Hand-over note: manual fishing downrigger

I'm just back from a group of tackle and boat dealers. Their customers troll from small open boats and need a hand-cranked winch that takes a heavy weight, and the fishing line with it, down to a chosen depth. They would take 12,000 a year. It sells in the middle of the market: cost matters, but it has to feel solid.

What they asked for:

- Weights up to 9 kg, at least 40 m down, hanging at least 500 mm out from the centre of the deck screws.
- One hand lowers, stops and raises. The weight must start to run within two seconds. The handle must not spin while the weight drops, and the weight stays put with hands off.
- At least 400 mm of cable per turn. An everyday 5.5 kg weight needs no more than 60 N at the handle.
- Depth shown in feet, right within 5%.
- If the weight snags while the boat is moving, cable must run out before anything breaks, however strong or careless the angler.
- It is mounted pointing abeam or astern. Pointing astern, the cable can trail 60 degrees from plumb.
- It holds the rod too: butts up to 35 mm, at least 40 degrees either side of upright, in steps of 20 degrees or finer, against 30 N·m from a bent rod.
- The boats already have four 1/4 in screws on a 62 mm square. The winch must lift off without tools and fit a locker 900 mm long.
- No more than 4 kg complete with a 1 kg weight.

It lives outdoors all season in salt spray and sun, and gets a hose-down at best.

**Design reasoning**

A 9 kg weight pulls 88 N, so I rate everything at 89 N on the cable. The snag is worse, because the boat can pull harder than any weight. Something must slip above 89 N and below whatever breaks first. That slip load then sizes the boom, the pawl and the frame.

**Drum and crank**

Without gearing, 400 mm a turn needs a winding radius of at least 400/2π = 64 mm. A small drum with step-up gears would make a slimmer winch, but its gears would carry the full load in salt water. I drive the reel 1:1. The drum's radius is 71 mm, and 48 m of 0.8 mm stainless rope lies 3.2 mm deep on it. A turn takes in 449 mm on the bottom layer and 464 mm on the top one. The flanges stand 7.8 mm above the full drum.

The crank's radius is 84 mm. At the top layer, 5.5 kg takes 54 × 73.8/84 = 47 N before friction. The largest weight takes 78 N, which is hard work. A longer crank would help, but the grip already passes 59 mm above the deck and a hand has to fit there. I accept the heavy pull for the occasional 9 kg weight.

The reel drives a three-digit counter through 42 and 28 teeth, so it counts 1.5 times a turn: 299 to 309 mm a count, against 305 mm in a foot.

**One handle for brake, hoist and overload**

A band brake with its own lever would be simple, but it needs a second control, and a crank fixed to the reel would spin as the weight drops. Instead the crank is a nut on a 3/8-16 ratchet shaft that runs through the hollow reel shaft. Tightening it squeezes a friction pad between two steel plates. One plate is keyed to the reel shaft; the other is a ratchet wheel, which a pawl stops from running back. Turned back, the crank eases the squeeze and the weight sinks while ratchet and crank stand still. A needle thrust bearing keeps the turning reel shaft from dragging the crank round. An O-ring in the near end of the reel shaft's bore keeps the bearing's grease from the pad. Its drag falls on the ratchet shaft, which the pawl holds, and not on the crank. Mineral grease would swell the ring's EPDM, so the bearing gets a perfluorinated one.

A plain nut would let the angler set the overload by muscle. 80 N on the crank is 6.7 N·m, which on this thread clamps with roughly 6.7/(0.2 × 0.0095) = 3.5 kN and would hold about 350 N on the cable. So the nut is blind: its floor lands on the shaft's tip, and five disc springs alone set the clamp, at 1,600 N. The pad's ring is 50 mm outside and 32 mm inside, with a mean radius of 20.5 mm. At a friction of 0.35 it slips at 0.35 × 1,600 × 20.5/72.6 = 158 N, so I call the slip 160 N. The springs relax over 1.25 mm, which is 1.25/1.5875 × 360 = 283 degrees of crank.

Lowering 9 kg through 46 m puts 4 kJ into the plates. That is some 50 K if they share it, and over 100 K if the keyed plate takes it all, so the pad is a hard phenolic brake lining.

The ratchet has 12 teeth, so the weight settles by at most 39 mm before the pawl holds. The pawl's pivot lies outside the line of the tooth's push, and load pulls the pawl in.

**Half a metre out from a 62 mm square**

The boom is 22.2 mm stainless tube, sloping up 20 degrees, and the cable hangs 569 mm from the centre of the deck screws. Where the boom leaves its socket, the hanging cable has a lever of 361 mm and the cable running back under the boom adds 71 mm. At slip that is 160 × 0.432 = 69 N·m. With a 1.6 mm wall the stress is 138 MPa, and 179 MPa at the 207 N that a grippy pad allows; with 1 mm it would be 204 MPa at 160 N already, right at the yield of annealed 316.

The frame could be die-cast aluminium, but bare scratches beside stainless parts corrode in salt water. I mould it in 30% glass-filled nylon, with walls near 4 mm and an open front through which the main core leaves, the reel goes in and water drains. Our tools have no slide that can run along the boom, so a socket sleeve is moulded first and the frame is moulded round it.

The frame's foot slides under two lips on a base that stays screwed to the deck, and a thumb latch springs up behind it. Foot and grooves taper, so it goes home one way only. At 89 N the inboard lip holds down about 89 × 0.512/0.112 = 410 N, and at 207 N some 950 N, which is why the lips stand on closed, ribbed rails.

At the boom's tip two plates close round a pulley and swing freely on a nylon stem, so the cable pulls the pulley into line. The guard clears the pulley's rim by 0.5 mm, less than the cable's thickness. A 6 mm slot in it lets the cable trail to 70 degrees.

**Holding the rod**

A friction joint would creep under a bent rod. A steel disc with 24 face teeth therefore bites into the frame's lug every 15 degrees. The rod's 30 N·m is 2.9 kN at the teeth's mean radius, over 164 mm² of flank, or 18 MPa on the nylon. One bolt presses the teeth home in a T-nut, and a locknut on its end closes the band round the polypropylene tube.

**Making it**

At 12,000 a year moulds pay for the nylon, acetal, ASA and polypropylene pieces; they ask for draft, even walls and cored bosses. The reel needs split slides and a drilled bore. Clutch plates and band are blanked from 316, the ratchet shaft is cold-headed, and the bronze reel shaft and brass crank nut are turned. The pad is pressed, the locking disc is metal injection moulded, and the weight is sand-cast iron, coated. I buy the counter, rope, thrust bearing, disc springs, shims, O-rings, snap swivel, line release and fasteners.

Assembly starts in the empty frame with the counter. Then come the reel through the front, its liners, shaft, set screw and cable. Clutch, ratchet and pawl go in from the far side under a cover; O-ring, bearing, springs, shim and crank go on from the near side. The shim is chosen here for the 1,600 N clamp, and the slip is checked. Boom, head, rod holder and cable end follow.

**Check against the brief**

- 9 kg held, hands off: met by calculation with a dry, new pad once the crank is tight, while the pad's friction stays above 88 × 73.8/(1,600 × 20.5) = 0.2. Wet and hot, its friction has yet to be measured, and each 0.1 mm of wear takes 128 N off the clamp until it is shimmed again. Grease on the pad would defeat it, so the O-ring in the reel shaft's bore keeps the needle bearing's grease away.
- 40 m: met with the cable plumb, about 46 m with three turns left on the drum. Trailing at 60 degrees it is missed, at 23 m, and would take over 80 m of cable; I ask the dealers whether they need that.
- Fishing line taken down: not met until a bought line release is in the model; it clips to the weight's second eye. The eye alone wouldn't hold the line, so the release goes into the box, at some cost.
- 500 mm out: met, 569 mm.
- One hand: met, the crank does all three jobs.
- Handle still while lowering: to be tested, since it rests on the thrust bearing's low drag.
- Running within two seconds: to be tested; it takes up to 283 degrees of crank.
- 400 mm a turn: met, 449 mm at worst.
- 60 N with 5.5 kg: met, 47 N plus some 6 N in pulley and liners at a friction of 0.2.
- Depth within 5%: met with the cable plumb, within 2%. With the cable trailing it is missed, because the counter shows cable paid out and the weight hangs shallower. Only a depth sensor at the weight would cure that, so I ask the dealers: would their customers pay for one?
- Snag: missed by calculation, and still to be tested. Friction from 0.25 to 0.45 moves the slip from 113 to 203 N. I estimate that with the boom abeam the frame's waist starts to yield locally at 160 N, and breaks near 205 N with the cable pulled level. Shims must never raise the clamp above 1,600 N: a pad shimmed to slip at 160 N with a friction of 0.25 would hold until 160 × 0.45/0.25 = 288 N at 0.45. Even at 1,600 N the slip can reach, on the last turns, 0.45 × 1,600 × 20.5/71.4 = 207 N, so the waist must be thickened until it carries that with a margin and without yielding, which adds weight. How far, and where, has to be worked out in a stress calculation of base, foot and bowl together.
- 60 degrees of trail: met, 70. Abeam or astern: met, as the base fits the square of screws a quarter turn round too.
- Rod: met for 35 mm butts (39.4 mm at the narrowest), 45 degrees each way and 15-degree steps; 30 N·m isn't shown in full: the teeth take it at 18 MPa, but band, bolt and lug must still be worked out, also for a boom abeam, where the line pulls the rod across its tilt.
- Deck screws and tool-free removal: met, with 7.1 mm holes on a 62 mm square and the thumb latch.
- 900 mm locker: met with the rod tube upright: 815 mm with the weight hanging fin inboard, 843 mm with its fin turned outboard.
- 4 kg: to be weighed again with the changes in. The model comes to 3.6 kg, which leaves 0.4 kg for the thicker waist, crank stop and line release together.
- Salt and sun: to be tested. Apart from the reel shaft's bore nothing is sealed, and the needle bearing and the head's stem rely on grease.
- Cost and solid feel: not costed, nor tried in the hand; both must be done before release.

Two more trade-offs remain. The crank comes off if it is unscrewed about seven turns. A running weight would then have no brake, so a stop must keep the crank on unless a tool frees it. It can't simply block the thread's end: 80 N on the crank would wedge it there with some 3.5 kN while the weight runs. What has to be worked out is a stop that meets the crank sideways, past the 283 degrees it needs but within one turn. And the cable's end is crimped, so remaking it takes a new sleeve and pliers.

I haven't yet put the thicker waist, the crank stop and the line release into the model that follows, and I won't release it without all three, nor before the dealers have answered on depth.

design.py (build123d, millimetres) builds the pieces and their assembly, and ends with product, the parts list, where each made piece names the folder of its shop programs. Its other words: bodies: what moves as one, the first standing still; joins: how the copies of a body hold; joints: a tree, each at 0 in the pose drawn; after: joints that move first; holds_by: the pair that keeps a setting, or hand, or load; stops: copies that meet at the end of a range; couples: gears, screws, belts and cables; followers: pushed along until they touch; springs: their two ends; cables: drawn only; order: each copy with the way it comes from, and how far; show: about six seconds of the product at work; stands: false if it is held, hung or bolted down; mounted: what a wall, door or bench holds; comes_out: pulls right out; edge: stands at a table's edge; in_place: wound, tied or threaded where it sits; limbs: a latch, tab or flap that bends as part of its piece; carries: the load of its use; yearly: how many are made in a year; spec: the ratings, loads, sizes and flows of such a product; turn: leaves its place by turning. Part 1 of 2:

FILE: design.py
"""Manual fishing downrigger: a hand winch with slip clutch and ratchet, boom, swivel head, rod holder and deck base."""
from math import acos, asin, atan, cos, degrees, hypot, pi, radians, sin, tan

from build123d import *


DRAFT = 0.6
BASED = (Align.CENTER, Align.CENTER, Align.MIN)

# Frame
WALL, SLOPE = 4, 20
REEL_X, REEL_Z, RIM_H = 2, 139, 36.5
RIM_HALF, FLARE, OPENING_HALF, OPENING = 33.7, 1.2, 25.3, (-90, 79.5)
BOWL_Z, BOWL_R, WAIST_R, WAIST_X = 123, 102, 5.5, -42.5
FRONT = [(42.5, 24), (61, 37), (77, 49.5), (90, 63), (100, 78.5), (106, 97), (110.5, 130), (117, 162)]
CORE_DIP = 15  # the front is open, and the floor drains toward it at this angle
NECK = [  # slices along the floor's slope: place on the boom, half width, crown, straight side, belly, roundness
    (77, 33.7, 0, 67, 0, 0.4), (91, 33.2, 4, 57, 2, 0.45), (105, 31.5, 9, 47, 5, 0.55), (122, 28.5, 15.5, 35, 9, 0.7),
    (140, 24.5, 22, 22, 15, 0.85), (160, 21, 28, 11, 23, 1), (178, 19.5, 31.2, 4.5, 28.5, 1), (195, 18.8, 32.2, 1.8, 31, 1),
    (210, 18.6, 32.3, 1, 31.5, 1), (225, 18.6, 32.3, 1, 31.5, 1)]
NECK_ROOM = [(0, 4), (6, 4), (11.5, 4), (17.5, 4.5), (25, 5), (30.5, 5), (32.5, 5)]  # crown and wall of the hollow in the first slices
MOUTH, SOCKET_END, SOCKET_D, SCARF_AT, STOP_RIB = 230, 144, 22.5, 160, (34, 3.2)
SLEEVE_SKIN, SLEEVE_PROUD, SLEEVE_LIP = (5, 6.5), 3, 51  # no slide can run along the boom, so the socket's bore is in a sleeve that is moulded first
BOOM_SCREW_AT, BOOM_SCREW_SEAT, BOOM_SCREW_L, BOOM_PILOT = 196, 17, 25, 3.5  # it threads into the nylon and pins the tube through a clear hole
FOOT, FOOT_H, LEDGE_H, FOOT_REAR, FOOT_FRONT = 114, 19.5, 8.5, -51, 44  # at the near end; it tapers like the base's grooves
DECAL_X, DECAL_Z, DECAL_H = (-42, 56.5), 69.5, 30.5
LUG_AT, LUG_R, LUG_HALF, LUG_BLEND = (-131, -15.5), 16, 11, 3
SEAT_L, SEAT_H, SEAT_OUT = 35.5, 11.5, 45

# Reel, shafts and clutch. The crank is a blind nut that bottoms on the ratchet shaft, so the disc springs alone clamp the pad:
# 1600 N at a friction of 0.35 slip at 160 N on the cable, and 283 degrees of crank take that down to nothing.
REEL_R, DRUM_R, REEL_NEAR, REEL_FAR, GROOVE = 82, 71, 14, -24, (7.5, -17)
CABLE_D, WOUND = 0.8, 3.2  # 48 m of cable lie 3.2 deep
HUB_D, HUB_BORE, HUB_FLATS, HUB_HALF, GUSSET_R = 23, 15.875, 20.5, 24.5, 42
SET_SCREW_AT, SET_SCREW_L, SET_BOSS, DOG_D, DOG_L, DOG_SEAT, DOG_FACE = 0.5, 25, 30, 5.5, 2.25, 7.3, 8.5  # it seats on a spot face, its dog in a hole through the shaft's wall
BORE, LINER_D, LINER_SEAT, LINER_GRIP, LINER_FLANGE, LINER_BARB = 16, 19, 35, 4.9, 1.5, 0.35
SHAFT_D, SHAFT_BORE, SHAFT_HALF, SHAFT_FLATS, KEY_L = 15.75, 9.8, 37, 8, 4.5
SEAL, SEAL_SEAT = (9.5, 1.5), (12.2, 2)  # an O-ring in the reel shaft's near end keeps the thrust bearing's grease from the pad
THREAD_D, THREAD_PITCH, THREAD_L, SPINDLE_HEAD, SPINDLE_TIP = 9.525, IN / 16, 13, (20, 3.5), (7.4, 5.5)  # 3/8-16 ratchet shaft
PLATE_T, PLATE_D, PLATE_BORE, PLATE_SLOT, PAD_T, PAD_WEB = 4.76, 50, 10, (16.4, 8.3, 1.2), 2.4, (32, 1.6)
RATCHET_R, RATCHET_ROOT, RATCHET_TEETH, TOOTH_R = 29.5, 25.5, 12, 0.8
SQUARE, SQUARE_CORNERS, SQUARE_HOLE, SQUARE_R = 9.7, 12.8, 10, 1
PAWL_AT, PAWL_R, PAWL_W, PAWL_SEAT, PAWL_PIN = (33, 20), 5, 6, 43.3, (5, 20)
LEAF_AT, LEAF_TURN, LEAF_T, LEAF_R, LEAF_BEND, LEAF_LEGS = (41.5, -16.4), 191.5, 0.3, 2, 140, (27, 9)
COVER_X, COVER_PITCH, COVER_R, COVER_WALL = 10, (72, 52), 8, 2.5
COVER_SEAT, COVER_BOSS, COVER_SCREW_SEAT, COVER_TOP, COVER_DOME = 38, 44, 47.5, 53, 56.5
RACE_D, RACE_BORE, RACE_T, CAGE_T = 20.6, 9.6, 1.6, 2  # 3/8 x 13/16 in needle thrust bearing
SPRING, SPRING_DISCS, SPRING_FREE, SPRING_FITTED = (20, 10.2, 1.25), 5, 1.75, 1.5  # DIN 2093 discs in series, and the height of each
SHIM = (16, 10, 0.5)  # DIN 988, chosen in steps of 0.1 to bring the clamp up to 1600 N, never above, and to take up wear

# Crank
CRANK_R, CRANK_FACE, ARM_H, ARM_T, CRANK_HUB_D, CRANK_HUB = 84, 65, 22, (13.5, 10), 25.4, (-26.5, 7.5)
NUT_D, NUT_L, NUT_THREAD, NUT_BORE, NUT_GROOVE = 18, 20, 13.5, (8, 16.5), (15, 8, 2)
GRIP_D, GRIP_L, GRIP_RIBS, CAP_L, CAP_WALL = (22, 26), 50, 24, 25, 2
AXLE_D, AXLE_L, AXLE_SUNK, POST_D, POST_H, ARM_WEB, ARM_RIBS = 8, 50, 1, 14.5, 12, 4.4, (21, 43, 65)

# Depth counter: 1.5 counts a reel turn, one a foot
MODULE, REEL_TEETH, COUNTER_TEETH, BACKLASH, GEAR_W, GEAR_AT = 1, 42, 28, 0.3, 4, 19.5
COUNTER, COUNTER_AT, TAB, TAB_END, RESET, PIN_D, PIN_FLAT = (22.6, 15, 19), 25.5, (28, 2), 32, 6, 4, 3.4
RING_AT, RING_D, RING_CORD, RING_SEAT = (-2, 39), 7, 2, 1.75  # an O-ring under the counter keeps it where it is slid
CLIP_GROOVE, CLIP_T, GEAR_HUB = 3.2, 0.6, 5.6

# Boom and swivel head
BOOM_D, BOOM_WALL, HEAD_AT, SWIVEL = 22.225, 1.6, 587, 20
HEAD_HALF, HEAD_SKIN, HEAD_FACES, STEM_PLAY = 13.8, 2.3, (-11, 13), 0.3  # the plates shut on each other and swing freely on the greased stem
HEAD_SCREWS, HEAD_SCREW_SEAT, HEAD_PEG = [(1, 11), (15, -18)], 4, (-32.5, -63.2)
HEAD_CORES = [((-6.5, 10.5), 5), ((8.5, 10.5), 5), ((15.5, 10.5), 4), ((6.5, -12.5), 3.5), ((11.5, -14), 3.5),
              ((17, -24.5), 2.5), ((-39.5, -58.5), 7), ((-47.5, -57), 4)]
KNOB_D, KNOB_L, STEM_D, PLUG_L, PLUG_SCREW_AT, PLUG_SCREW_TURN = 24, 18, 13, 36, 22, 45
PULLEY_AT, PULLEY_R, PULLEY_ROOT, PULLEY_W, PULLEY_PIN = (-11.5, -40), 28, 25, 10, (6, 24)  # pin
THROAT, TRAIL = 6, 70  # a slot in the pulley's guard lets a trolled cable trail astern, to this angle from plumb

# Rod holder
TUBE_D, TUBE_BORE, TUBE_L, TUBE_FOOT = 48, 42, 248, 11
BEAD_D, BEAD_H = 59.5, 6  # a round bead would be too thick to mould
BAND_T, BAND_W, BAND_R, BAND_FLAT, ARM_GAP, BAND_ARM, BAND_CHAMFER = 2.66, 50.8, 3, 2.8, 28, 64.5, 19
BOLT_AT, BOLT_HOLE, BAND_SLOT = (52, -4), 6.6, (25, 12)
WASHER_T, STAR_T, BOLT_L = 1.6, 0.7, 45  # the far arm stands 3 off the lug, and a locknut draws it in round the tube
T_FLANGE, T_BARREL = (16, 1.2), (8, 9)  # a T-nut in the lug, against which the bolt presses the disc's teeth home
DISC_D, DISC_T, DISC_TEETH, TOOTH_H, TOOTH_FLANK = 27, 3, 24, 1.2, 14  # locks every 15 degrees, on flanks too steep to ride out

# Base: four 9/32 in holes for 1/4-20 deck screws
LIFT, BASE_AT = 28.5, (94.5, -146.5)
BASE_X, BASE_W, BASE_H, BASE_R, BASE_WALL = (-89, 63), 130.5, 17.5, (14, 21), 3.2
RAIL_H, LIP_W, STOP_HALF, FOOT_PLAY, DECK_PITCH, DECK_HOLE = 21.5, 4.7, 33.5, 0.25, 62, 7.1
RAIL_EDGE, STOP_R, LEAD_IN, RAIL_SKINS = 1.5, 6, (10, 3), (1.3, 2.4)  # the lead-in and the rails' inner and outer walls
WINDOW_X, WINDOW_Y, WINDOW_W = -68.5, (-37.5, -12.5), 24.5
LATCH_X, LATCH_ROOT, LATCH_W, LATCH_T, LATCH_SUNK, BARB_H = -65.5, 9.5, 16, 2.6, 1.2, 3.5  # the latch in the window

# Cable end and weight; heights count from the cushion's top
HANG_Z, CUSHION_L, CUSHION_TOP, CUSHION_FOOT = 152, 27, 11, (19.5, 11.5)
END_TOP, END_FOOT, END_W, END_T, LID_T, THIMBLE_R, HOOK_AT = -4, -51, (7, 17.5), 3.5, 2, 4.5, (2.6, -46)
THIMBLE_GAP, GAP_TURN = 1.4, 78  # the swivel's closed eye is hooked on through a gap in the thimble's far leg, which the cable then bridges
END_FLOOR, SLEEVE_AT, SLEEVE = -0.75, -13, (3.4, 2.2, 7.4)
SNAP_WIRE, SNAP_R, EYE_WIRE, EYE_R, EYE_SHANK = 1.4, 2.5, 2.4, 3.8, (3, 9)
SWIVEL_AT, SWIVEL_R, SWIVEL_BARREL = -57.8, 3.5, (3.6, 6)
BALL_D, BALL_DROP, FIN_T, FIN_L, FIN_TOP, FIN_FOOT = 63, 119, 7, 70, 29, (-19, -29)
EYES = [(-5, 31.2), (-55, FIN_TOP)]  # the top eye stands over the centre of mass

# Side views in the frame, at the reel's axis and on the rim above it: X along the boom, Y above it, Z toward the crank
AXIS = Plane.XZ.location * Pos(REEL_X, REEL_Z) * Rot(Z=SLOPE)
TOP = AXIS * Pos(0, RIM_H)
DIP = Rot(Y=CORE_DIP)
FLOOR = Plane((FOOT / 2 - 4, 0, LEDGE_H + 0.3), z_dir=(sin(radians(CORE_DIP + DRAFT)), 0, cos(radians(CORE_DIP + DRAFT))), x_dir=(0, 1, 0))
SOCKET = TOP * Pos(MOUTH) * Rot(Y=-90)
RING = TOP * Pos(RING_AT[0], -COUNTER[1] / 2 - RING_SEAT, RING_AT[1]) * Rot(X=-90)
BOOM_SCREW = TOP * Pos(BOOM_SCREW_AT, 0, -BOOM_SCREW_SEAT)
RADIAL = Pos(Z=SET_SCREW_AT) * Rot(Y=90)
LEAF = Pos(*LEAF_AT) * Rot(Z=LEAF_TURN)
GAP = Pos(0, END_FOOT) * Rot(Z=-90 - GAP_TURN)
GEAR_CENTRES = MODULE * (REEL_TEETH + COUNTER_TEETH) / 2
HUB_END = GEAR_AT + GEAR_W
BOOM_L = HEAD_AT + HEAD_FACES[0] - SOCKET_END
RATCHET_AT = SHAFT_HALF + 2 * PLATE_T + PAD_T
SPRING_AT, SPRING_L = SHAFT_HALF + 2 * RACE_T + CAGE_T, SPRING_DISCS * SPRING_FITTED
NUT_AT = SPRING_AT + SPRING_L + SHIM[2]
SPINDLE_L = RATCHET_AT + NUT_AT + NUT_BORE[1]
THREAD_END = SPINDLE_L - SPINDLE_TIP[1]
BAND_Z = (TOP * Pos(*LUG_AT)).position.Z - BOLT_AT[1]
BAND_BORE = TUBE_D / 2
BAND_SPAN = BAND_BORE + BAND_T + BAND_R
BAND_ANGLE = degrees(asin((ARM_GAP / 2 + BAND_T + BAND_R) / hypot(BAND_SPAN, BAND_FLAT)) + atan(BAND_FLAT / BAND_SPAN))
COVER_SCREWS = [Pos(COVER_X) * at for at in GridLocations(*COVER_PITCH, 2, 2)]


def polar(r, angle):
    return Vector(r * cos(radians(angle)), r * sin(radians(angle)))


def turned(points):
    """A solid of revolution about Z through (r, z)."""
    with BuildPart() as part:
        with BuildSketch(Plane.XZ):
            Polygon(*points, align=None)
        revolve(axis=Axis.Z)
    return part.part


def ring(outside, bore, height):
    return turned([(bore / 2, 0), (outside / 2, 0), (outside / 2, height), (bore / 2, height)])


def peg(d, z0, z1, draft=DRAFT):
    """A drafted boss or core pin, d across at z0 and narrower at z1."""
    return turned([(0, z0), (d / 2, z0), (d / 2 - abs(z1 - z0) * tan(radians(draft)), z1), (0, z1)])


def waisted(d, z0, z1):
    """A bore from two drafted pins that meet in its middle, where it is d across."""
    return Part() + [peg(d, (z0 + z1) / 2, z, -DRAFT) for z in (z0, z1)]


def double_d(d, flats):
    with BuildSketch() as sketch:
        Circle(d / 2)
        Rectangle(d + 2, flats, mode=Mode.INTERSECT)
    return sketch.sketch


def gear(teeth):
    """An involute gear's outline, with a tooth on +X."""
    pitch = MODULE * teeth / 2
    base, root, tip = pitch * cos(radians(20)), pitch - 1.25 * MODULE, pitch + MODULE
    involute = lambda r: tan(acos(base / r)) - acos(base / r)
    half = lambda r: degrees((pi * MODULE - BACKLASH) / 4 / pitch + involute(pitch) - involute(r))
    flank = [polar(r, half(r)) for r in (max(base, root + 0.2), pitch, tip)]
    with BuildSketch() as tooth:
        with BuildLine():
            Polyline((root - 1, 0), (root - 1, flank[0].Y + 0.1), flank[0])
            ThreePointArc(*flank)
            Line(flank[2], (flank[2].X, 0))
            Line((flank[2].X, 0), (root - 1, 0))
        make_face()
        mirror(about=Plane.XZ)
    with BuildSketch() as sketch:
        Circle(root)
        with PolarLocations(0, teeth):
            add(tooth.sketch)
    return sketch.sketch


def face_teeth():
    """The radial teeth of the locking disc, standing on z = 0 and pointing down."""
    half = lambda r: pi * r / DISC_TEETH / 2 + TOOTH_H / 2 * tan(radians(TOOTH_FLANK))
    with BuildPart() as tooth:
        with BuildSketch():
            Polygon(*((r, side * half(r)) for r, side in ((7.5, 1), (7.5, -1), (DISC_D / 2 - 0.3, -1), (DISC_D / 2 - 0.3, 1))), align=None)
        extrude(amount=-TOOTH_H, taper=TOOTH_FLANK)
    return [Rot(Z=k * 360 / DISC_TEETH) * tooth.part for k in range(DISC_TEETH)]


def slice_at(place):
    """The plane through the boom's axis at place that runs parallel to the frame's floor; its X points forward."""
    return Plane(TOP * Pos(place) * Rot(Z=-SLOPE - CORE_DIP) * Rot(X=-90))


def neck_slice(place, half, crown, side, belly, roundness, inset=0):
    dip = sin(radians(SLOPE + CORE_DIP))
    start = inset / dip
    top, low = (half - inset + t * dip * tan(radians(FLARE)) for t in (start, side))
    arch = [(sin(radians(a)), cos(radians(a))) for a in range(0, 181, 18)]  # from a parabola at roundness 0 to an ellipse at 1
    end = lambda t, y, bulge: Edge.make_spline([Vector(t + bulge * (roundness * s + (1 - roundness) * s * s), y * c) for s, c in arch], parameters=list(range(len(arch))))
    edges = [end(start, top, -crown), Edge.make_line((start, -top), (side, -low)), end(side, -low, belly), Edge.make_line((side, low), (start, top))]
    return slice_at(place) * Face(Wire(edges))


def neck(slices):
    """A loft through slices that runs on straight to beyond the mouth."""
    with BuildPart() as part:
        loft(slices)
        extrude(slices[-1], amount=55, dir=Plane(TOP).x_dir)
    return part.part


def flared(inset):
    """All that lies under the rim and between the frame's sides, which flare toward the foot."""
    top, low = (RIM_HALF - inset + depth * tan(radians(FLARE)) for depth in (inset, 350))
    with BuildPart() as part:
        with BuildSketch(Plane(TOP * Rot(Y=90))):
            Polygon((top, -inset), (-top, -inset), (-low, -350), (low, -350), align=None)
        extrude(amount=400, both=True)
    return part.part


def side_view(point):
    return Vector(point.X, point.Z)


def lug_outline():
    with BuildSketch() as sketch:
        with BuildLine():
            nose = CenterArc(LUG_AT, LUG_R, 90, 145)
            under = PolarLine(nose @ 1, 45, -35)
            Polyline(under @ 1, nose @ 0 + Vector(46, 0), nose @ 0)
        make_face()
    return sketch.sketch


def lug():
    """The rod holder's lug, blended into the bowl."""
    with BuildPart() as part:
        with BuildSketch(Plane.XY.offset(BOWL_Z)) as section:
            Rectangle(2 * BOWL_R, 2 * LUG_HALF, align=(Align.MAX, Align.CENTER))
            Rectangle(BOWL_R - 0.2, 2 * RIM_HALF, align=(Align.MAX, Align.CENTER))
            fillet([corner for corner in section.vertices().group_by(Axis.X)[1] if abs(corner.Y) < 2 * LUG_HALF], LUG_BLEND)
        revolve(axis=Axis((0, 0, BOWL_Z), (0, 1, 0)))
        with BuildSketch(Plane(TOP)):
            add(lug_outline())
        extrude(amount=LUG_HALF + LUG_BLEND + 1, both=True, taper=DRAFT, mode=Mode.INTERSECT)
    return part.part


def under_deck():
    """All that lies under the foot's top, which falls toward both ends."""
    with BuildPart() as part:
        with BuildSketch(Plane.XZ):
            Rectangle(2 * FOOT, 2 * FOOT_H)
        extrude(amount=FOOT / 2, both=True, taper=DRAFT)
    return part.part


def scarf():
    """The slanting plane at which the socket opens into the frame's hollow."""
    return Plane(slice_at(SCARF_AT).location * Rot(Y=-DRAFT))


def sleeve_body():
    """The outside of the socket's sleeve, which follows the neck at an even depth."""
    sides, ends = SLEEVE_SKIN
    with BuildPart() as sleeve:
        add(neck([neck_slice(place, half - sides, crown - ends, side, belly - ends, roundness) for place, half, crown, side, belly, roundness in NECK[4:]]))
        split(bisect_by=scarf())
        split(bisect_by=Plane(SOCKET).offset(-SLEEVE_PROUD))  # the frame's mould holds it by this end
    return sleeve.part


def cover_outline(inset=0):
    with BuildSketch() as sketch, Locations((COVER_X, 0)):
        RectangleRounded(*(pitch + 2 * (COVER_R - inset) for pitch in COVER_PITCH), COVER_R - inset)
    return sketch.sketch

def frame_body():
    """The frame's outside, with all that is formed from its two sides."""
    start = slice_at(NECK[0][0])
    with BuildPart() as frame:
        # bowl, front, rod holder's lug
        with BuildSketch(Plane.XZ):
            with Locations((0, BOWL_Z)):
                Circle(BOWL_R)
            Polygon((WAIST_X, 12), (0, 12), (0, 40), (WAIST_X, 40), align=None)
            with Locations((WAIST_X, FOOT_H + WAIST_R - 0.5)):
                Circle(WAIST_R, mode=Mode.SUBTRACT)
            split(bisect_by=Plane.YZ.offset(-10), keep=Keep.BOTTOM)
        extrude(amount=40, both=True, taper=DRAFT)
        with BuildSketch(Plane.XZ):
            with BuildLine():
                front = Spline(*FRONT, side_view(start.from_local_coords((NECK[0][3], 0))))
                Polyline(front @ 1, side_view(start.from_local_coords((-90, 0))), (-20, 12), (FRONT[0][0], 12), front @ 0)
            make_face()
        extrude(amount=40, both=True)
        add(lug())
        add(flared(0), mode=Mode.INTERSECT)
        # neck
        add(neck([neck_slice(*row) for row in NECK]))
        split(bisect_by=Plane(TOP * Pos(MOUTH) * Rot(Y=90)), keep=Keep.BOTTOM)
        # foot: a slender wedge, which goes into the base one way only, its leading corners chamfered
        with BuildPart():
            with BuildSketch(Plane.XZ.offset(FOOT / 2)):
                Polygon((-FOOT / 2, -2), (FOOT / 2, -2), (FOOT / 2, LEDGE_H), (FOOT_FRONT, LEDGE_H), (FOOT_FRONT, FOOT_H + 2),
                        (FOOT_REAR, FOOT_H + 2), (FOOT_REAR, LEDGE_H), (-FOOT / 2, LEDGE_H), align=None)
            extrude(amount=-FOOT, taper=DRAFT)
            add(under_deck(), mode=Mode.INTERSECT)
            split(bisect_by=Plane.XY)
            chamfer(edges().filter_by(Axis.Z).group_by(Axis.Y)[-1].sort_by(Axis.X)[:2] + edges().filter_by(Axis.Z).group_by(Axis.Y)[-1].sort_by(Axis.X)[-1:], 2.5)
        # counter seat
        with BuildPart():
            with BuildSketch(Plane(TOP * Rot(X=90))) as seat:
                Polygon((-SEAT_L / 2 - 8, 31), (SEAT_L / 2 + 8, 31), (SEAT_L / 2 + 8, 33), (SEAT_L / 2, 33.5), (SEAT_L / 2 - 0.3, SEAT_OUT),
                        (0.3 - SEAT_L / 2, SEAT_OUT), (-SEAT_L / 2, 33.5), (-SEAT_L / 2 - 8, 33), align=None)
                fillet(seat.vertices().group_by(Axis.Y)[2], 4)
            extrude(amount=SEAT_H + 1)
            split(bisect_by=Plane(TOP * Pos(0, -SEAT_H, SEAT_OUT) * Rot(X=-91)))
        # liner seats; rim with a drain, and bosses for the clutch
        with BuildSketch(Plane(AXIS).offset(-32)):
            add(cover_outline(-0.1))
            add(cover_outline(COVER_WALL + 0.1), mode=Mode.SUBTRACT)
        extrude(amount=32 - COVER_SEAT, taper=1)
        with Locations(AXIS):
            add([peg(24, side * 32, side * LINER_SEAT) for side in (1, -1)])
            with Locations((COVER_X - COVER_PITCH[0] / 2 + 9, -COVER_PITCH[1] / 2 - COVER_R, -COVER_SEAT)):
                Box(4, 3 * COVER_WALL, 5, mode=Mode.SUBTRACT)
            with Locations(*COVER_SCREWS):
                add(peg(10, -32, -COVER_BOSS))
            with Locations(PAWL_AT):
                add(peg(2 * PAWL_R, -32, -PAWL_SEAT))
            with Locations(LEAF_AT):
                add([peg(5.6, -32, -PAWL_SEAT), peg(2 * LEAF_R - 0.1, -PAWL_SEAT, -PAWL_SEAT - PAWL_W - 0.4)])
            with Locations(LEAF * Rot(Z=LEAF_BEND) * Pos(LEAF_R + LEAF_T + 1.5, LEAF_LEGS[1] - 1.5)):
                add(peg(3.16, -32, -PAWL_SEAT - PAWL_W))
        # lug: cored from the far side round the T-nut's boss, toothed on the near side
        with BuildSketch(Plane(TOP).offset(-LUG_HALF - LUG_BLEND)):
            offset(lug_outline(), -3.4)
            with Locations(LUG_AT):
                Circle(T_FLANGE[0] / 2, mode=Mode.SUBTRACT)
                Rectangle(50, 3, rotation=-SLOPE, align=(Align.MIN, Align.CENTER), mode=Mode.SUBTRACT)
            with Locations(Plane(TOP).to_local_coords(Vector(0, 0, BOWL_Z))):
                Circle(BOWL_R, mode=Mode.SUBTRACT)
        extrude(amount=2 * LUG_HALF + LUG_BLEND - 4.5, taper=DRAFT, mode=Mode.SUBTRACT)
        with Locations(TOP * Pos(*LUG_AT) * Rot(Z=-SLOPE)):
            add([Pos(Z=LUG_HALF) * tooth for tooth in face_teeth()], mode=Mode.SUBTRACT)
            add([waisted(BOLT_HOLE + 0.2, -ARM_GAP, ARM_GAP), peg(T_FLANGE[0] + 2, -LUG_HALF, T_FLANGE[1] - LUG_HALF),
                 peg(T_BARREL[0] - 0.08, -LUG_HALF, 0, 0)], mode=Mode.SUBTRACT)
        # slot for the counter, with grooves for its tabs
        with BuildSketch(Plane(TOP).offset(OPENING_HALF - 1)):
            Rectangle(COUNTER[0] + 0.3, COUNTER[1] + 0.3)
        extrude(amount=24, taper=-DRAFT, mode=Mode.SUBTRACT)
        with Locations(TOP * Pos(0, TAB[1] - COUNTER[1] / 2, TAB_END)):
            Box(TAB[0] + 0.6, TAB[1] + 0.3, 20, align=(Align.CENTER, Align.MAX, Align.MIN), mode=Mode.SUBTRACT)
        # holes; a shallow seat for a decal on each side
        with Locations(AXIS):
            add(waisted(LINER_D - 1.5, -40, 40), mode=Mode.SUBTRACT)
            with Locations(*COVER_SCREWS):
                add(peg(4.15, -COVER_BOSS, -28), mode=Mode.SUBTRACT)
            with Locations(PAWL_AT):
                add(peg(PAWL_PIN[0], PAWL_PIN[1] - COVER_DOME + COVER_WALL, -PAWL_SEAT, -DRAFT), mode=Mode.SUBTRACT)
        add([sleeve_body(), BOOM_SCREW * peg(9.8, -8, 0), BOOM_SCREW * peg(BOOM_PILOT, 0, BOOM_SCREW_SEAT, 0)], mode=Mode.SUBTRACT)
        with BuildPart(mode=Mode.SUBTRACT):
            with BuildSketch(Plane.XZ) as decal:
                with Locations((sum(DECAL_X) / 2, DECAL_Z)):
                    Rectangle(DECAL_X[1] - DECAL_X[0], DECAL_H)
                fillet(decal.vertices().group_by(Axis.X)[0], DECAL_H / 2 - 0.5)
            extrude(amount=40, both=True)
            add(flared(0.6), mode=Mode.SUBTRACT)
    return frame.part


def frame_room():
    """The hollow for reel and cable, open to the front, with its drain at the rear."""
    start, reach = slice_at(NECK[0][0]), 220
    with BuildPart() as room:
        with BuildSketch(Plane.XZ):
            Polygon((-40, 60), (-40, 0), (200, -60), *(side_view(start.from_local_coords((t, 0))) for t in (reach, -60)), align=None)
            with Locations((0, BOWL_Z)):
                Circle(BOWL_R - WALL)
        extrude(amount=40, both=True)
        add(flared(WALL), mode=Mode.INTERSECT)
        split(bisect_by=start, keep=Keep.BOTTOM)
        split(bisect_by=FLOOR, keep=Keep.TOP)
        with BuildPart():
            add(neck([neck_slice(place, half, crown, reach, 0, roundness, wall) for (crown, wall), (place, half, *_, roundness) in zip(NECK_ROOM, NECK)]))
            split(bisect_by=scarf(), keep=Keep.BOTTOM)
            with BuildSketch(Plane(TOP * Pos(SOCKET_END, 14) * Rot(X=90))):  # the boom butts against a rib
                Rectangle(*STOP_RIB, align=(Align.MAX, Align.CENTER))
            extrude(amount=8, taper=DRAFT, mode=Mode.SUBTRACT)
        with BuildSketch(Plane(FLOOR * Pos(0, 120, 13) * Rot(X=-90))):
            RectangleRounded(24, 6, 2)
        extrude(amount=35, taper=1.5)
    return room.part


def frame_opening():
    """The opening for the reel, with room for the counter's gear, and the pocket for its O-ring."""
    lean = cos(radians(SLOPE + CORE_DIP))
    with BuildPart() as opening:
        with BuildSketch(Plane(Pos(TOP.position) * DIP).offset(-65)):
            with Locations((sum(OPENING) / 2 * lean, 0)):
                Rectangle((OPENING[1] - OPENING[0]) * lean - 1.4, 2 * OPENING_HALF - 1.4)
            with Locations((1.5, -OPENING_HALF)):
                Rectangle(MODULE * COUNTER_TEETH + 2, 2 * (GEAR_AT + GEAR_W + RESET - OPENING_HALF - 0.7))
        extrude(amount=130, taper=-DRAFT)
        split(bisect_by=Plane(TOP * Pos(0, -WALL - 1) * Rot(X=-90)))
        with BuildSketch(Plane(RING)):
            with Locations((-0.3, 0)):
                Rectangle(RING_D + 1, RING_D + 0.5)
        extrude(amount=15, dir=Plane(DIP).z_dir)
    return opening.part


def foot_pockets():
    """Pockets under the foot, between ribs; four run right across, so that the latch rides on one whichever way the foot is offered."""
    outer, inner, ledges = (35.5, 53.5), (1.1, 33.5), [(-54, -44), (34, 52.5)]
    bays = [(-28.5, -11), (-8.5, 8.5), (11, 28.5)]
    deck, ledge, floor = Plane.XY.offset(FOOT_H - 3.4), Plane.XY.offset(LEDGE_H - WALL), FLOOR.offset(-2.7)
    rows = [([(-49.5, -31), *bays, (31, 37)], outer, deck), (ledges, (36, 53), ledge), (ledges, (1.6, 33), ledge),
            ([(-50, -44.2)], inner, deck), ([(-42, -31), *bays, (31, 38.5)], inner, floor)]
    with BuildPart() as pockets:
        for spans, (y0, y1), roof in rows:
            for x0, x1 in spans:
                with BuildPart():
                    with BuildSketch(Plane(Pos((x0 + x1) / 2) * DIP).offset(-5)), GridLocations(0, y0 + y1, 1, 2):
                        RectangleRounded((x1 - x0) * cos(radians(CORE_DIP)), y1 - y0, 1)
                    extrude(amount=45, taper=DRAFT)
                    split(bisect_by=roof, keep=Keep.BOTTOM)
    return pockets.part


def make_frame():
    with BuildPart() as frame:
        add(frame_body())
        for hollow in (frame_room, frame_opening, foot_pockets):
            add(hollow(), mode=Mode.SUBTRACT)
        add(AXIS * peg(LINER_D, -40, 40, 0), mode=Mode.SUBTRACT)
    return frame.part


def lip_notch():
    """It blunts the edge where the bore runs out through the scarf."""
    with BuildPart() as notch:
        with BuildSketch(Plane.XY.offset(SLEEVE_LIP)):
            Rectangle(15, SOCKET_D / 2 + 1.5, align=(Align.CENTER, Align.MAX))
        extrude(amount=12, taper=-DRAFT)
    return notch.part


def make_socket_sleeve():
    with BuildPart() as sleeve:
        add(SOCKET.inverse() * sleeve_body())
        add([peg(SOCKET_D, -SLEEVE_PROUD, MOUTH, 0), lip_notch()], mode=Mode.SUBTRACT)  # for 7/8 in tube
        add(SOCKET.inverse() * BOOM_SCREW * peg(BOOM_PILOT, 0, BOOM_SCREW_SEAT, 0), mode=Mode.SUBTRACT)
    return sleeve.part


def base_outline(inset=0):
    with BuildSketch() as sketch:
        with Locations((sum(BASE_X) / 2, 0)):
            Rectangle(BASE_X[1] - BASE_X[0] - 2 * inset, BASE_W - 2 * inset)
        for corners, r in zip(sketch.vertices().group_by(Axis.X), BASE_R):
            fillet([sketch.vertices().sort_by_distance(corner)[0] for corner in corners], r - inset)
    return sketch.sketch


def groove_plan(out=0):
    """The outline of the base's grooves."""
    entry, taper = FOOT / 2 + FOOT_PLAY + out, FOOT * tan(radians(DRAFT))
    with BuildSketch() as plan:
        Polygon((FOOT / 2, taper - entry), (FOOT / 2, entry - taper), (-FOOT, entry + taper / 2), (-FOOT, -entry - taper / 2), align=None)
        fillet(plan.vertices().group_by(Axis.X)[-1], 1)
    return plan.sketch


def base_groove():
    """Room for the foot's ledges; a lead-in under the lips presses the foot down on the latch."""
    lead_l, lead_h = LEAD_IN
    roof = lambda x: BASE_H + LEDGE_H + FOOT_PLAY - (x + FOOT / 2) * tan(radians(DRAFT))
    with BuildPart() as groove:
        extrude(Pos(Z=BASE_H) * groove_plan(), amount=RAIL_H)
        with BuildSketch(Plane.XZ):
            Polygon((-FOOT, 0), (FOOT, 0), *((x, roof(x)) for x in (FOOT, lead_l - FOOT / 2)), *((x, roof(x) + lead_h) for x in (-FOOT / 2 - 1, -FOOT)), align=None)
        extrude(amount=FOOT, both=True, mode=Mode.INTERSECT)
    return groove.part


def make_base():
    top = BASE_H + RAIL_H
    with BuildPart() as base:
        extrude(base_outline(), amount=top, taper=DRAFT)
        # rails, lips and end stops
        with BuildSketch(Plane.XY.offset(BASE_H)):
            add(groove_plan(-LIP_W))
            with Locations((-FOOT / 2, 0)):
                Rectangle(FOOT, 2 * BASE_W, align=(Align.MAX, Align.CENTER))
            Rectangle(2 * FOOT, 2 * STOP_HALF)
        extrude(amount=RAIL_H + 1, taper=-3, mode=Mode.SUBTRACT)
        fillet(base.edges().group_by(Axis.Z)[-1].sort_by(lambda edge: abs(edge.center().Y))[:2], STOP_R)
        fillet(base.edges().group_by(Axis.Z)[-1].sort_by(SortBy.LENGTH)[-4:], RAIL_EDGE)
        add(base_groove(), mode=Mode.SUBTRACT)
        # ribbed underside; the rails are closed boxes, cored from below between the ribs
        with BuildSketch() as pockets:
            add(base_outline(RAIL_SKINS[1]))
            with GridLocations(DECK_PITCH, DECK_PITCH, 2, 2):
                Circle(7.5, mode=Mode.SUBTRACT)
            with GridLocations(DECK_PITCH / 4, 0, 7, 1):
                Rectangle(2, BASE_W, mode=Mode.SUBTRACT)
            with GridLocations(0, DECK_PITCH, 1, 2), Locations((-FOOT / 2 + 1.5, 0)):
                Rectangle(2 * FOOT, 2.5, align=(Align.MIN, Align.CENTER), mode=Mode.SUBTRACT)
            with Locations((-FOOT / 2 + 2.5, 0)):
                Rectangle(2.5, BASE_W, mode=Mode.SUBTRACT)
        extrude(amount=BASE_H - BASE_WALL, taper=DRAFT, mode=Mode.SUBTRACT)
        with BuildSketch():
            add(pockets.sketch)
            add(groove_plan(RAIL_SKINS[0]), mode=Mode.SUBTRACT)
            Rectangle(FOOT - 3, BASE_W, mode=Mode.INTERSECT)
        extrude(amount=top - BASE_WALL, taper=DRAFT, mode=Mode.SUBTRACT)
        with Locations((0, 0, BASE_H)), GridLocations(DECK_PITCH, DECK_PITCH, 2, 2):
            add(turned([(0, -1), (10.5, -1), (10.5, -5.5), (7, -7.5), (0, -7.5)]))
            add([peg(16.5, 0, -4.5), peg(DECK_HOLE, -4.5, -BASE_H, -DRAFT)], mode=Mode.SUBTRACT)
        # the latch springs in an L-shaped window; its ramp rises behind the foot
        with BuildSketch(Plane.XY.offset(BASE_H)):
            with Locations((WINDOW_X, sum(WINDOW_Y) / 2)):
                Rectangle(WINDOW_W, WINDOW_Y[1] - WINDOW_Y[0])
            with Locations((LATCH_X, LATCH_ROOT)):
                Rectangle(LATCH_W + 2.4, LATCH_ROOT - WINDOW_Y[1], align=(Align.CENTER, Align.MAX))
        extrude(amount=-BASE_WALL - 1, mode=Mode.SUBTRACT)
        with Locations((LATCH_X, WINDOW_Y[0] + 1.5, BASE_H - LATCH_SUNK)):
            Box(LATCH_W, LATCH_ROOT - WINDOW_Y[0], LATCH_T, align=(Align.CENTER, Align.MIN, Align.MAX))
        with BuildSketch(Plane.XZ.offset(-WINDOW_Y[0] - 1.5)), Locations((LATCH_X + LATCH_W / 2, BASE_H)):
            Polygon((0, -LATCH_SUNK), (0, BARB_H), (-2, BARB_H), (-LATCH_W, -LATCH_SUNK), align=None)
        extrude(amount=-8)
        with Locations((LATCH_X + 2.5, WINDOW_Y[0] + 5.5, BASE_H)):
            add(peg(4, -LATCH_SUNK - LATCH_T, 0, 2), mode=Mode.SUBTRACT)
        with Locations((WINDOW_X, 24, BASE_H)):
            Box(14, 18, 2 * LATCH_SUNK, mode=Mode.SUBTRACT)
    return base.part


def reel_body():
    near, far, hub = *GROOVE, HUB_D / 2
    with BuildPart() as reel:
        add(turned([(0, HUB_END), (hub, HUB_END), (hub, GEAR_AT), (hub + 0.15, 7.5), (51, 7.5), (54, 11.5), (77.5, 11.5), (78, REEL_NEAR),
                    (REEL_R, REEL_NEAR), (REEL_R, near), (DRUM_R, near - 1), (DRUM_R, far + 1), (REEL_R, far), (REEL_R, REEL_FAR), (78, REEL_FAR),
                    (77.5, -20.5), (DRUM_R - 3.3, -20.5), (DRUM_R - 3.8, 7.5), (56, 7.5), (53, 3.5), (hub + 0.2, 3.5), (hub - 0.2, -HUB_HALF), (0, -HUB_HALF)]))
        with BuildPart(mode=Mode.SUBTRACT):  # flats for the gear
            add(Pos(Z=GEAR_AT) * ring(HUB_D + 4, BORE, 6))
            Box(40, HUB_FLATS, 60, mode=Mode.SUBTRACT)
        with BuildPart():  # gussets, which slope from the hub out to the web
            with BuildSketch(Plane.XY.offset(5)):
                with PolarLocations((hub + GUSSET_R) / 2, 6, 30):
                    Rectangle(GUSSET_R - hub + 2, 3)
            extrude(amount=-25, taper=DRAFT)
            add(turned([(0, 4), (GUSSET_R, 4), (hub + 1, -18), (0, -18)]), mode=Mode.INTERSECT)
        with BuildPart():  # boss for the set screw
            with BuildSketch(Plane.XY.offset(5)):
                with Locations((hub - 2, 0)):
                    Rectangle(SET_BOSS - hub + 3, 15, align=(Align.MIN, Align.CENTER))
            extrude(amount=SET_SCREW_AT - 12.5, taper=DRAFT)
            fillet(edges().group_by(Axis.Z)[0].filter_by(Axis.X), 7)
    return reel.part


def reel_ports():
    """The way in for the set screw, and the cable's anchor hole."""
    return [RADIAL * peg(9.3, DRUM_R + 1, SET_BOSS), RADIAL * peg(2, 5 - DRUM_R, -DRUM_R - 1, 0)]


def make_reel():
    with BuildPart() as reel:
        add(reel_body())
        for hole in (*reel_ports(), peg(HUB_BORE, -HUB_HALF, HUB_HALF, 0), RADIAL * peg(8, 0, SET_BOSS + 1, 0)):
            add(hole, mode=Mode.SUBTRACT)
    return reel.part


def make_reel_shaft():
    with BuildPart() as shaft:
        add(Pos(Z=-SHAFT_HALF - KEY_L) * ring(SHAFT_D, SHAFT_BORE, 2 * SHAFT_HALF + KEY_L))
        chamfer(shaft.edges().filter_by(GeomType.CIRCLE).group_by(SortBy.RADIUS)[-1], 0.4)
        with Locations([(0, side * (SHAFT_FLATS / 2 + 2), -SHAFT_HALF - KEY_L) for side in (1, -1)]):
            Box(SHAFT_D, 4, KEY_L, align=BASED, mode=Mode.SUBTRACT)
        add([RADIAL * peg(DOG_D + 0.1, 0, SHAFT_D, 0), RADIAL * peg(DOG_FACE, DOG_SEAT, SHAFT_D, 0)], mode=Mode.SUBTRACT)
        add(peg(SEAL_SEAT[0], SHAFT_HALF - SEAL_SEAT[1], SHAFT_HALF + 1, 0), mode=Mode.SUBTRACT)
    return shaft.part


def make_ratchet_shaft():
    (head_d, head_h), r, tip = SPINDLE_HEAD, THREAD_D / 2, SPINDLE_TIP[0] / 2
    with BuildPart() as shaft:
        add(turned([(0, -head_h), (head_d / 2, -head_h), (head_d / 2, 0), (r, 0), (r, THREAD_END - 0.8), (tip, THREAD_END), (tip, SPINDLE_L), (0, SPINDLE_L)]))
        chamfer(shaft.edges().group_by(Axis.Z)[0], 0.8)
        with BuildSketch():
            Rectangle(SQUARE, SQUARE)
            Circle(SQUARE_CORNERS / 2, mode=Mode.INTERSECT)
        extrude(amount=KEY_L)
    return shaft.part


def make_ratchet_plate():
    step = 360 / RATCHET_TEETH
    with BuildPart() as plate:
        with BuildSketch() as outline:
            Polygon(*(polar(r, k * step) for k in range(RATCHET_TEETH) for r in (RATCHET_R, RATCHET_ROOT)), align=None)
            fillet(outline.vertices(), TOOTH_R)
            RectangleRounded(SQUARE_HOLE, SQUARE_HOLE, SQUARE_R, mode=Mode.SUBTRACT)
        extrude(amount=PLATE_T)
    return plate.part


def make_clutch_plate():
    with BuildPart() as plate:
        with BuildSketch():
            Circle(PLATE_D / 2)
            RectangleRounded(*PLATE_SLOT, mode=Mode.SUBTRACT)
            Circle(PLATE_BORE / 2, mode=Mode.SUBTRACT)
        extrude(amount=PLATE_T)
    return plate.part


def make_clutch_pad():
    """A ring of lining, which a thinner web centres on the shaft."""
    web_d, web_t = PAD_WEB
    with BuildPart() as pad:
        add([ring(PLATE_D, web_d, PAD_T), Pos(Z=(PAD_T - web_t) / 2) * ring(web_d, PLATE_BORE, web_t)])
    return pad.part

def make_liner():
    length, r, barb = LINER_SEAT - HUB_HALF - 0.8, LINER_D / 2 - 0.02, LINER_D / 2 + LINER_BARB
    with BuildPart() as liner:  # its barb snaps behind the frame's wall
        add(turned([(0, -length), (r - 0.4, -length), (barb, -LINER_GRIP - 0.5), (barb, -LINER_GRIP), (r, -LINER_GRIP), (r, 0), (11, 0), (11, LINER_FLANGE), (0, LINER_FLANGE)]))
        add(waisted(BORE, -length, LINER_FLANGE), mode=Mode.SUBTRACT)
    return liner.part

def make_pawl():
    tip = Vector(RATCHET_ROOT + 0.1, 0) - Vector(PAWL_AT)
    with BuildPart() as pawl:
        with BuildSketch() as outline:
            Circle(PAWL_R)
            Polygon(tip, tip + Vector(4, 0), polar(PAWL_R, -24), polar(PAWL_R, 173), align=None)
            fillet(outline.vertices().sort_by_distance(tip)[0], 0.7)
            Circle(PAWL_PIN[0] / 2 + 0.1, mode=Mode.SUBTRACT)
            with Locations(tip * 0.45 + Vector(0.9, 0)):
                SlotOverall(8, 2.4, rotation=75, mode=Mode.SUBTRACT)
        extrude(amount=PAWL_W)
    return pawl.part


def make_pawl_spring():
    with BuildPart() as leaf:
        with BuildSketch():
            with BuildLine():
                bend = CenterArc((0, 0), LEAF_R, 0, LEAF_BEND)
                PolarLine(bend @ 0, LEAF_LEGS[0], -90)
                PolarLine(bend @ 1, LEAF_LEGS[1], LEAF_BEND + 90)
                back = CenterArc((0, 0), LEAF_R + LEAF_T, 0, LEAF_BEND)
                for end, leg, angle in ((0, LEAF_LEGS[0], -90), (1, LEAF_LEGS[1], LEAF_BEND + 90)):
                    Polyline(back @ end, back @ end + polar(leg, angle), bend @ end + polar(leg, angle))
            make_face()
        extrude(amount=PAWL_W)
    return leaf.part


def make_cover():
    depth, dome, inside = COVER_TOP - COVER_SEAT, COVER_DOME - COVER_SEAT, COVER_SEAT - COVER_TOP + COVER_WALL
    with BuildPart() as cover:
        extrude(cover_outline(), amount=-depth, taper=1)
        fillet(cover.edges().group_by(Axis.Z)[0], 2)
        add([peg(SPINDLE_HEAD[0] + 11, -depth, -dome, 20), Pos(*PAWL_AT) * peg(2 * PAWL_R + 1, -depth, -dome, 20)])
        extrude(cover_outline(COVER_WALL), amount=inside, taper=1, mode=Mode.SUBTRACT)
        add(peg(SPINDLE_HEAD[0] + 7, inside, COVER_WALL - dome, 20), mode=Mode.SUBTRACT)
        with Locations(*COVER_SCREWS):
            add(peg(13, inside, COVER_SEAT - COVER_BOSS))
            add([peg(10, -depth, COVER_SEAT - COVER_SCREW_SEAT), peg(5.2, -depth, 0, 0)], mode=Mode.SUBTRACT)
        with Locations(PAWL_AT, LEAF_AT):
            add(peg(2 * PAWL_R - 1, inside, COVER_SEAT - PAWL_SEAT - PAWL_W - 0.5))
        with Locations(PAWL_AT):
            add(peg(PAWL_PIN[0] + 0.1, 0, COVER_WALL - dome - 0.3, 0), mode=Mode.SUBTRACT)
    return cover.part


def make_crank_nut():
    """A blind nut: the ratchet shaft's tip stops on its floor."""
    (groove_d, groove_at, groove_w), (bore, depth) = NUT_GROOVE, NUT_BORE
    with BuildPart() as nut:
        Cylinder(NUT_D / 2, NUT_L, align=BASED)
        add([Pos(Z=groove_at) * ring(NUT_D, groove_d, groove_w), peg(THREAD_D, 0, NUT_THREAD, 0), peg(bore, 0, depth, 0)], mode=Mode.SUBTRACT)
    return nut.part


def make_crank():
    nut_at = NUT_AT - CRANK_FACE
    with BuildPart() as crank:
        with BuildSketch():
            with Locations((CRANK_R / 2, 0)):
                SlotCenterToCenter(CRANK_R, ARM_H)
        extrude(amount=-ARM_T[0], taper=1)
        split(bisect_by=Plane((0, 0, -ARM_T[0]), z_dir=(ARM_T[1] - ARM_T[0], 0, CRANK_R)))
        with BuildSketch(Plane.XY.offset(-ARM_T[0])):  # pockets in the back, between ribs that slant against twist
            with Locations((CRANK_R / 2, 0)):
                SlotCenterToCenter(CRANK_R, ARM_H - 6)
            with Locations([Pos(x) * Rot(Z=45 * (-1) ** k) for k, x in enumerate(ARM_RIBS)]):
                Rectangle(2.2, 2 * ARM_H, mode=Mode.SUBTRACT)
        extrude(amount=ARM_T[0] - ARM_WEB, taper=1, mode=Mode.SUBTRACT)
        add([peg(CRANK_HUB_D, 0, z) for z in CRANK_HUB])
        add([peg(RACE_D + 1, CRANK_HUB[0], nut_at + 0.5), peg(THREAD_D + 1, nut_at, nut_at + NUT_L, 0), Pos(Z=nut_at) * make_crank_nut()], mode=Mode.SUBTRACT)
        with Locations((CRANK_R, 0)):  # a post inside the grip is the socket of its screw's shoulder
            add(peg(POST_D, 0, POST_H))
            add([peg(AXLE_D - 0.06, -AXLE_SUNK, POST_H, -DRAFT), peg(6.4, 0, -ARM_T[0], 0)], mode=Mode.SUBTRACT)
    return crank.part


def make_grip():
    (r0, r1), thrust = (d / 2 for d in GRIP_D), AXLE_L - AXLE_SUNK - 0.6
    spigot = r1 - CAP_WALL
    with BuildPart() as grip:  # cored from both ends
        add(turned([(0, POST_H), (6.2, POST_H), (6.3, 16), (8.6, 16), (8.8, 0), (r0, 0), (r1, GRIP_L), (spigot, GRIP_L), (spigot - 0.07, GRIP_L + 6),
                    (9.6, GRIP_L + 6), (9, 19), (6.3, 19), (6, thrust), (0, thrust)]))
        add(waisted(AXLE_D + 0.25, POST_H, thrust), mode=Mode.SUBTRACT)
        with PolarLocations(r0 + 0.2, GRIP_RIBS), Locations(Rot(Y=degrees(asin((r1 - r0) / GRIP_L)))):
            Cylinder(0.9, 2 * GRIP_L + 2, mode=Mode.SUBTRACT)
    return grip.part


def make_grip_cap():
    with BuildPart() as cap:
        add(peg(GRIP_D[1], 0, CAP_L))
        fillet(cap.edges().group_by(Axis.Z)[-1], 1)
        add(peg(GRIP_D[1] - 2 * CAP_WALL + 0.1, 0, CAP_L - CAP_WALL), mode=Mode.SUBTRACT)
    return cap.part


def make_reel_gear():
    with BuildPart() as wheel:
        with BuildSketch():
            add(gear(REEL_TEETH))
            add(double_d(HUB_D - 0.08, HUB_FLATS - 0.08), mode=Mode.SUBTRACT)
        extrude(amount=GEAR_W)
        add(Pos(Z=GEAR_W) * ring(HUB_D + 4, BORE + 0.3, HUB_HALF - HUB_END))  # a lip, shut in between hub and liner
    return wheel.part


def make_counter_gear():
    with BuildPart() as wheel:
        extrude(gear(COUNTER_TEETH), amount=GEAR_W)
        add(peg(21, GEAR_W - 1.2, GEAR_W, 0), mode=Mode.SUBTRACT)
        add(peg(8, 0, GEAR_HUB, 0))
        extrude(double_d(PIN_D - 0.04, PIN_FLAT - 0.04), amount=GEAR_HUB, mode=Mode.SUBTRACT)
    return wheel.part


def make_boom():
    with BuildPart() as boom:
        add(ring(BOOM_D, BOOM_D - 2 * BOOM_WALL, BOOM_L))
        for at, turn, d in boom_holes():
            with Locations(Pos(Z=at) * Rot(Z=turn) * Rot(Y=90)):
                Cylinder(d / 2, BOOM_D, align=BASED, mode=Mode.SUBTRACT)
    return boom.part


def boom_holes():
    """Place, direction and size of the holes for the socket's and the boom end's screws."""
    return [(BOOM_SCREW_AT - SOCKET_END, 0, 4.5), (BOOM_L - PLUG_SCREW_AT, -PLUG_SCREW_TURN, 4.4)]


def make_boom_end():
    plug, stem, knob, neck = BOOM_D / 2 - BOOM_WALL - 0.15, STEM_D / 2, KNOB_D / 2, HEAD_FACES[1] - HEAD_FACES[0] + 0.5
    with BuildPart() as end:
        add(turned([(4.6, -PLUG_L), (plug - 0.6, -PLUG_L), (plug, 2 - PLUG_L), (plug, 0), (stem, 0), (stem, neck - 0.3), (knob, neck), (knob, neck + KNOB_L),
                    (knob - 3, neck + KNOB_L), (knob - 3.3, neck + 3), (0, neck + 3), (0, neck - 1), (2.2, neck - 1), (2.6, -4), (4.2, -4)]))
        with Locations(Pos(Z=-PLUG_SCREW_AT) * Rot(Y=90)):
            Cylinder(1.75, BOOM_D, mode=Mode.SUBTRACT)
    return end.part


def head_room():
    """Room in a head plate for pulley and cable, and seats for tube, stem and knob."""
    (rear, front), tube, stem, knob = HEAD_FACES, BOOM_D / 2 + 0.5, (STEM_D + STEM_PLAY) / 2, KNOB_D / 2 + 0.5
    with BuildPart() as room:
        with BuildSketch():
            with Locations(PULLEY_AT):
                Circle(PULLEY_R + 0.5)  # too close for the cable to jump the rim
            Polygon((-60, -3), (-60, -50), (-27, -50), (-27, -80), (25, -80), (25, -41), (-10.5, -41), (-10.5, -3), align=None)
            with Locations((1, -2)):
                RectangleRounded(15, 14, 2)
            for at, d in HEAD_CORES:
                with Locations(at):
                    Circle(d / 2)
        extrude(amount=HEAD_HALF - HEAD_SKIN, taper=DRAFT)
        with BuildSketch(), Locations(Pos(*PULLEY_AT) * Rot(Z=TRAIL - SLOPE)):
            Rectangle(PULLEY_ROOT + 2 * CABLE_D, PULLEY_R, align=(Align.MIN, Align.MAX))
        extrude(amount=THROAT / 2, taper=DRAFT)
        with Locations(Rot(Y=90)):
            add(turned([(0, -30), (tube, -30), (tube, rear), (stem, rear + 0.3), (stem, front - 0.3), (knob, front), (knob, 30), (0, 30)]))
    return room.part


def head_plate():
    """What both plates share, standing on their seam."""
    with BuildPart() as plate:
        with BuildSketch() as outline:
            with BuildLine():
                Polyline((13.5, -7.5), (20.5, 15.5), (-12.5, 15.5), (-35, -52), (-51.5, -53), (-54, -60), (-3, -74), (2, -78), (15.5, -44))
                ThreePointArc((15.5, -44), (22.5, -39), (19.5, -32))
                ThreePointArc((19.5, -32), (20, -19), (13.5, -7.5))
            make_face()
            fillet(outline.vertices().sort_by_distance((-35, -52))[0], 5)
            fillet([outline.vertices().sort_by_distance(p)[0] for p in ((2, -78), (-54, -60), (-51.5, -53))], 2)
        extrude(amount=HEAD_HALF, taper=DRAFT)
        add(head_room(), mode=Mode.SUBTRACT)
        with Locations(PULLEY_AT):
            add([peg(12, HEAD_HALF - HEAD_SKIN, PULLEY_W / 2 + 0.5), peg(14, HEAD_HALF, HEAD_HALF + 1.2, 15)])
            add(peg(PULLEY_PIN[0], 0, PULLEY_PIN[1] / 2 + 0.4, 0), mode=Mode.SUBTRACT)
    return plate.part


def make_near_head_plate():
    with BuildPart() as plate:
        add(head_plate())
        with Locations(*HEAD_SCREWS):
            add(peg(2.45, 0, 10.5), mode=Mode.SUBTRACT)
        with Locations(HEAD_PEG):  # a peg sets the plates on each other
            add(peg(2.4, 0, -3))
    return plate.part


def make_far_head_plate():
    with BuildPart() as plate:
        add(head_plate().mirror(Plane.XY))
        with Locations(*HEAD_SCREWS):
            add([peg(6.2, -HEAD_HALF, -HEAD_SCREW_SEAT), peg(3.2, -HEAD_HALF, 0, 0)], mode=Mode.SUBTRACT)
        with Locations(HEAD_PEG):
            add(peg(2.6, 0, -4), mode=Mode.SUBTRACT)
    return plate.part


def make_pulley():
    w = PULLEY_W / 2
    half = [(0, w), (6, w), (6.3, 1.5), (PULLEY_ROOT - 4, 1.5), (PULLEY_ROOT - 3, w - 1), (PULLEY_R, w - 1), (PULLEY_R, w - 2), (PULLEY_ROOT, 0.5)]
    with BuildPart() as pulley:
        add(turned(half + [(r, -z) for r, z in reversed(half)]))
        add(waisted(PULLEY_PIN[0] + 0.2, -w, w), mode=Mode.SUBTRACT)
    return pulley.part


def make_rod_tube():
    with BuildPart() as tube:
        add([peg(TUBE_D, 0, TUBE_L, 0), peg(BEAD_D, TUBE_L - BEAD_H, TUBE_L, 0)])
        fillet(tube.edges().filter_by(GeomType.CIRCLE).group_by(SortBy.RADIUS)[-1], BEAD_H / 2 - 0.1)
        add([peg(TUBE_BORE, 0, TUBE_L / 2), peg(TUBE_BORE, TUBE_L, TUBE_L / 2)], mode=Mode.SUBTRACT)
        fillet(tube.edges().group_by(Axis.Z)[-1].sort_by(SortBy.RADIUS)[0], 5)
        chamfer(tube.edges().group_by(Axis.Z)[0], 1)
    return tube.part


def make_band_clamp():
    r, centre = BAND_BORE, polar(BAND_SPAN, BAND_ANGLE) + polar(BAND_FLAT, BAND_ANGLE - 90)
    with BuildPart() as band:
        with BuildSketch():
            with BuildLine():
                for out in (0, BAND_T):
                    hoop = CenterArc((0, 0), r + out, BAND_ANGLE, 180 - BAND_ANGLE)
                    bend = CenterArc(centre, BAND_R + BAND_T - out, 180 + BAND_ANGLE, 90 - BAND_ANGLE)
                    Line(hoop @ 0, bend @ 0)
                    Line(bend @ 1, (BAND_ARM, ARM_GAP / 2 + out))
                Line((BAND_ARM, ARM_GAP / 2), (BAND_ARM, ARM_GAP / 2 + BAND_T))
                Line((-r, 0), (-r - BAND_T, 0))
            make_face()
            mirror(about=Plane.XZ)
        extrude(amount=BAND_W / 2, both=True)
        chamfer(band.edges().filter_by(Axis.Y).group_by(Axis.X)[-1].group_by(Axis.Z)[-1], BAND_CHAMFER)
        fillet(band.edges().filter_by(Axis.Y).filter_by_position(Axis.X, r + 10, BAND_ARM), 2)
        with BuildSketch(Plane.XZ):
            with Locations(BOLT_AT):
                SlotOverall(*BAND_SLOT, rotation=90)
        extrude(amount=r, mode=Mode.SUBTRACT)
        with Locations(Plane.XZ.location * Pos(*BOLT_AT)):
            add(peg(BOLT_HOLE, 0, -r, 0), mode=Mode.SUBTRACT)
    return band.part


def make_locking_disc():
    with BuildPart() as disc:
        add([peg(DISC_D, 0, DISC_T), *face_teeth()])
        with BuildSketch(Plane.XY.offset(DISC_T)):
            SlotOverall(BAND_SLOT[0] - 0.2, BAND_SLOT[1] - 0.2, rotation=90)
        extrude(amount=BAND_T - 0.1)
        Cylinder(BOLT_HOLE / 2, 20, mode=Mode.SUBTRACT)
    return disc.part


def terminator_outline():
    with BuildSketch() as sketch:
        Polygon((END_W[0] / 2, END_TOP), (-END_W[0] / 2, END_TOP), (-END_W[1] / 2, END_FOOT), (END_W[1] / 2, END_FOOT), align=None)
    return sketch.sketch
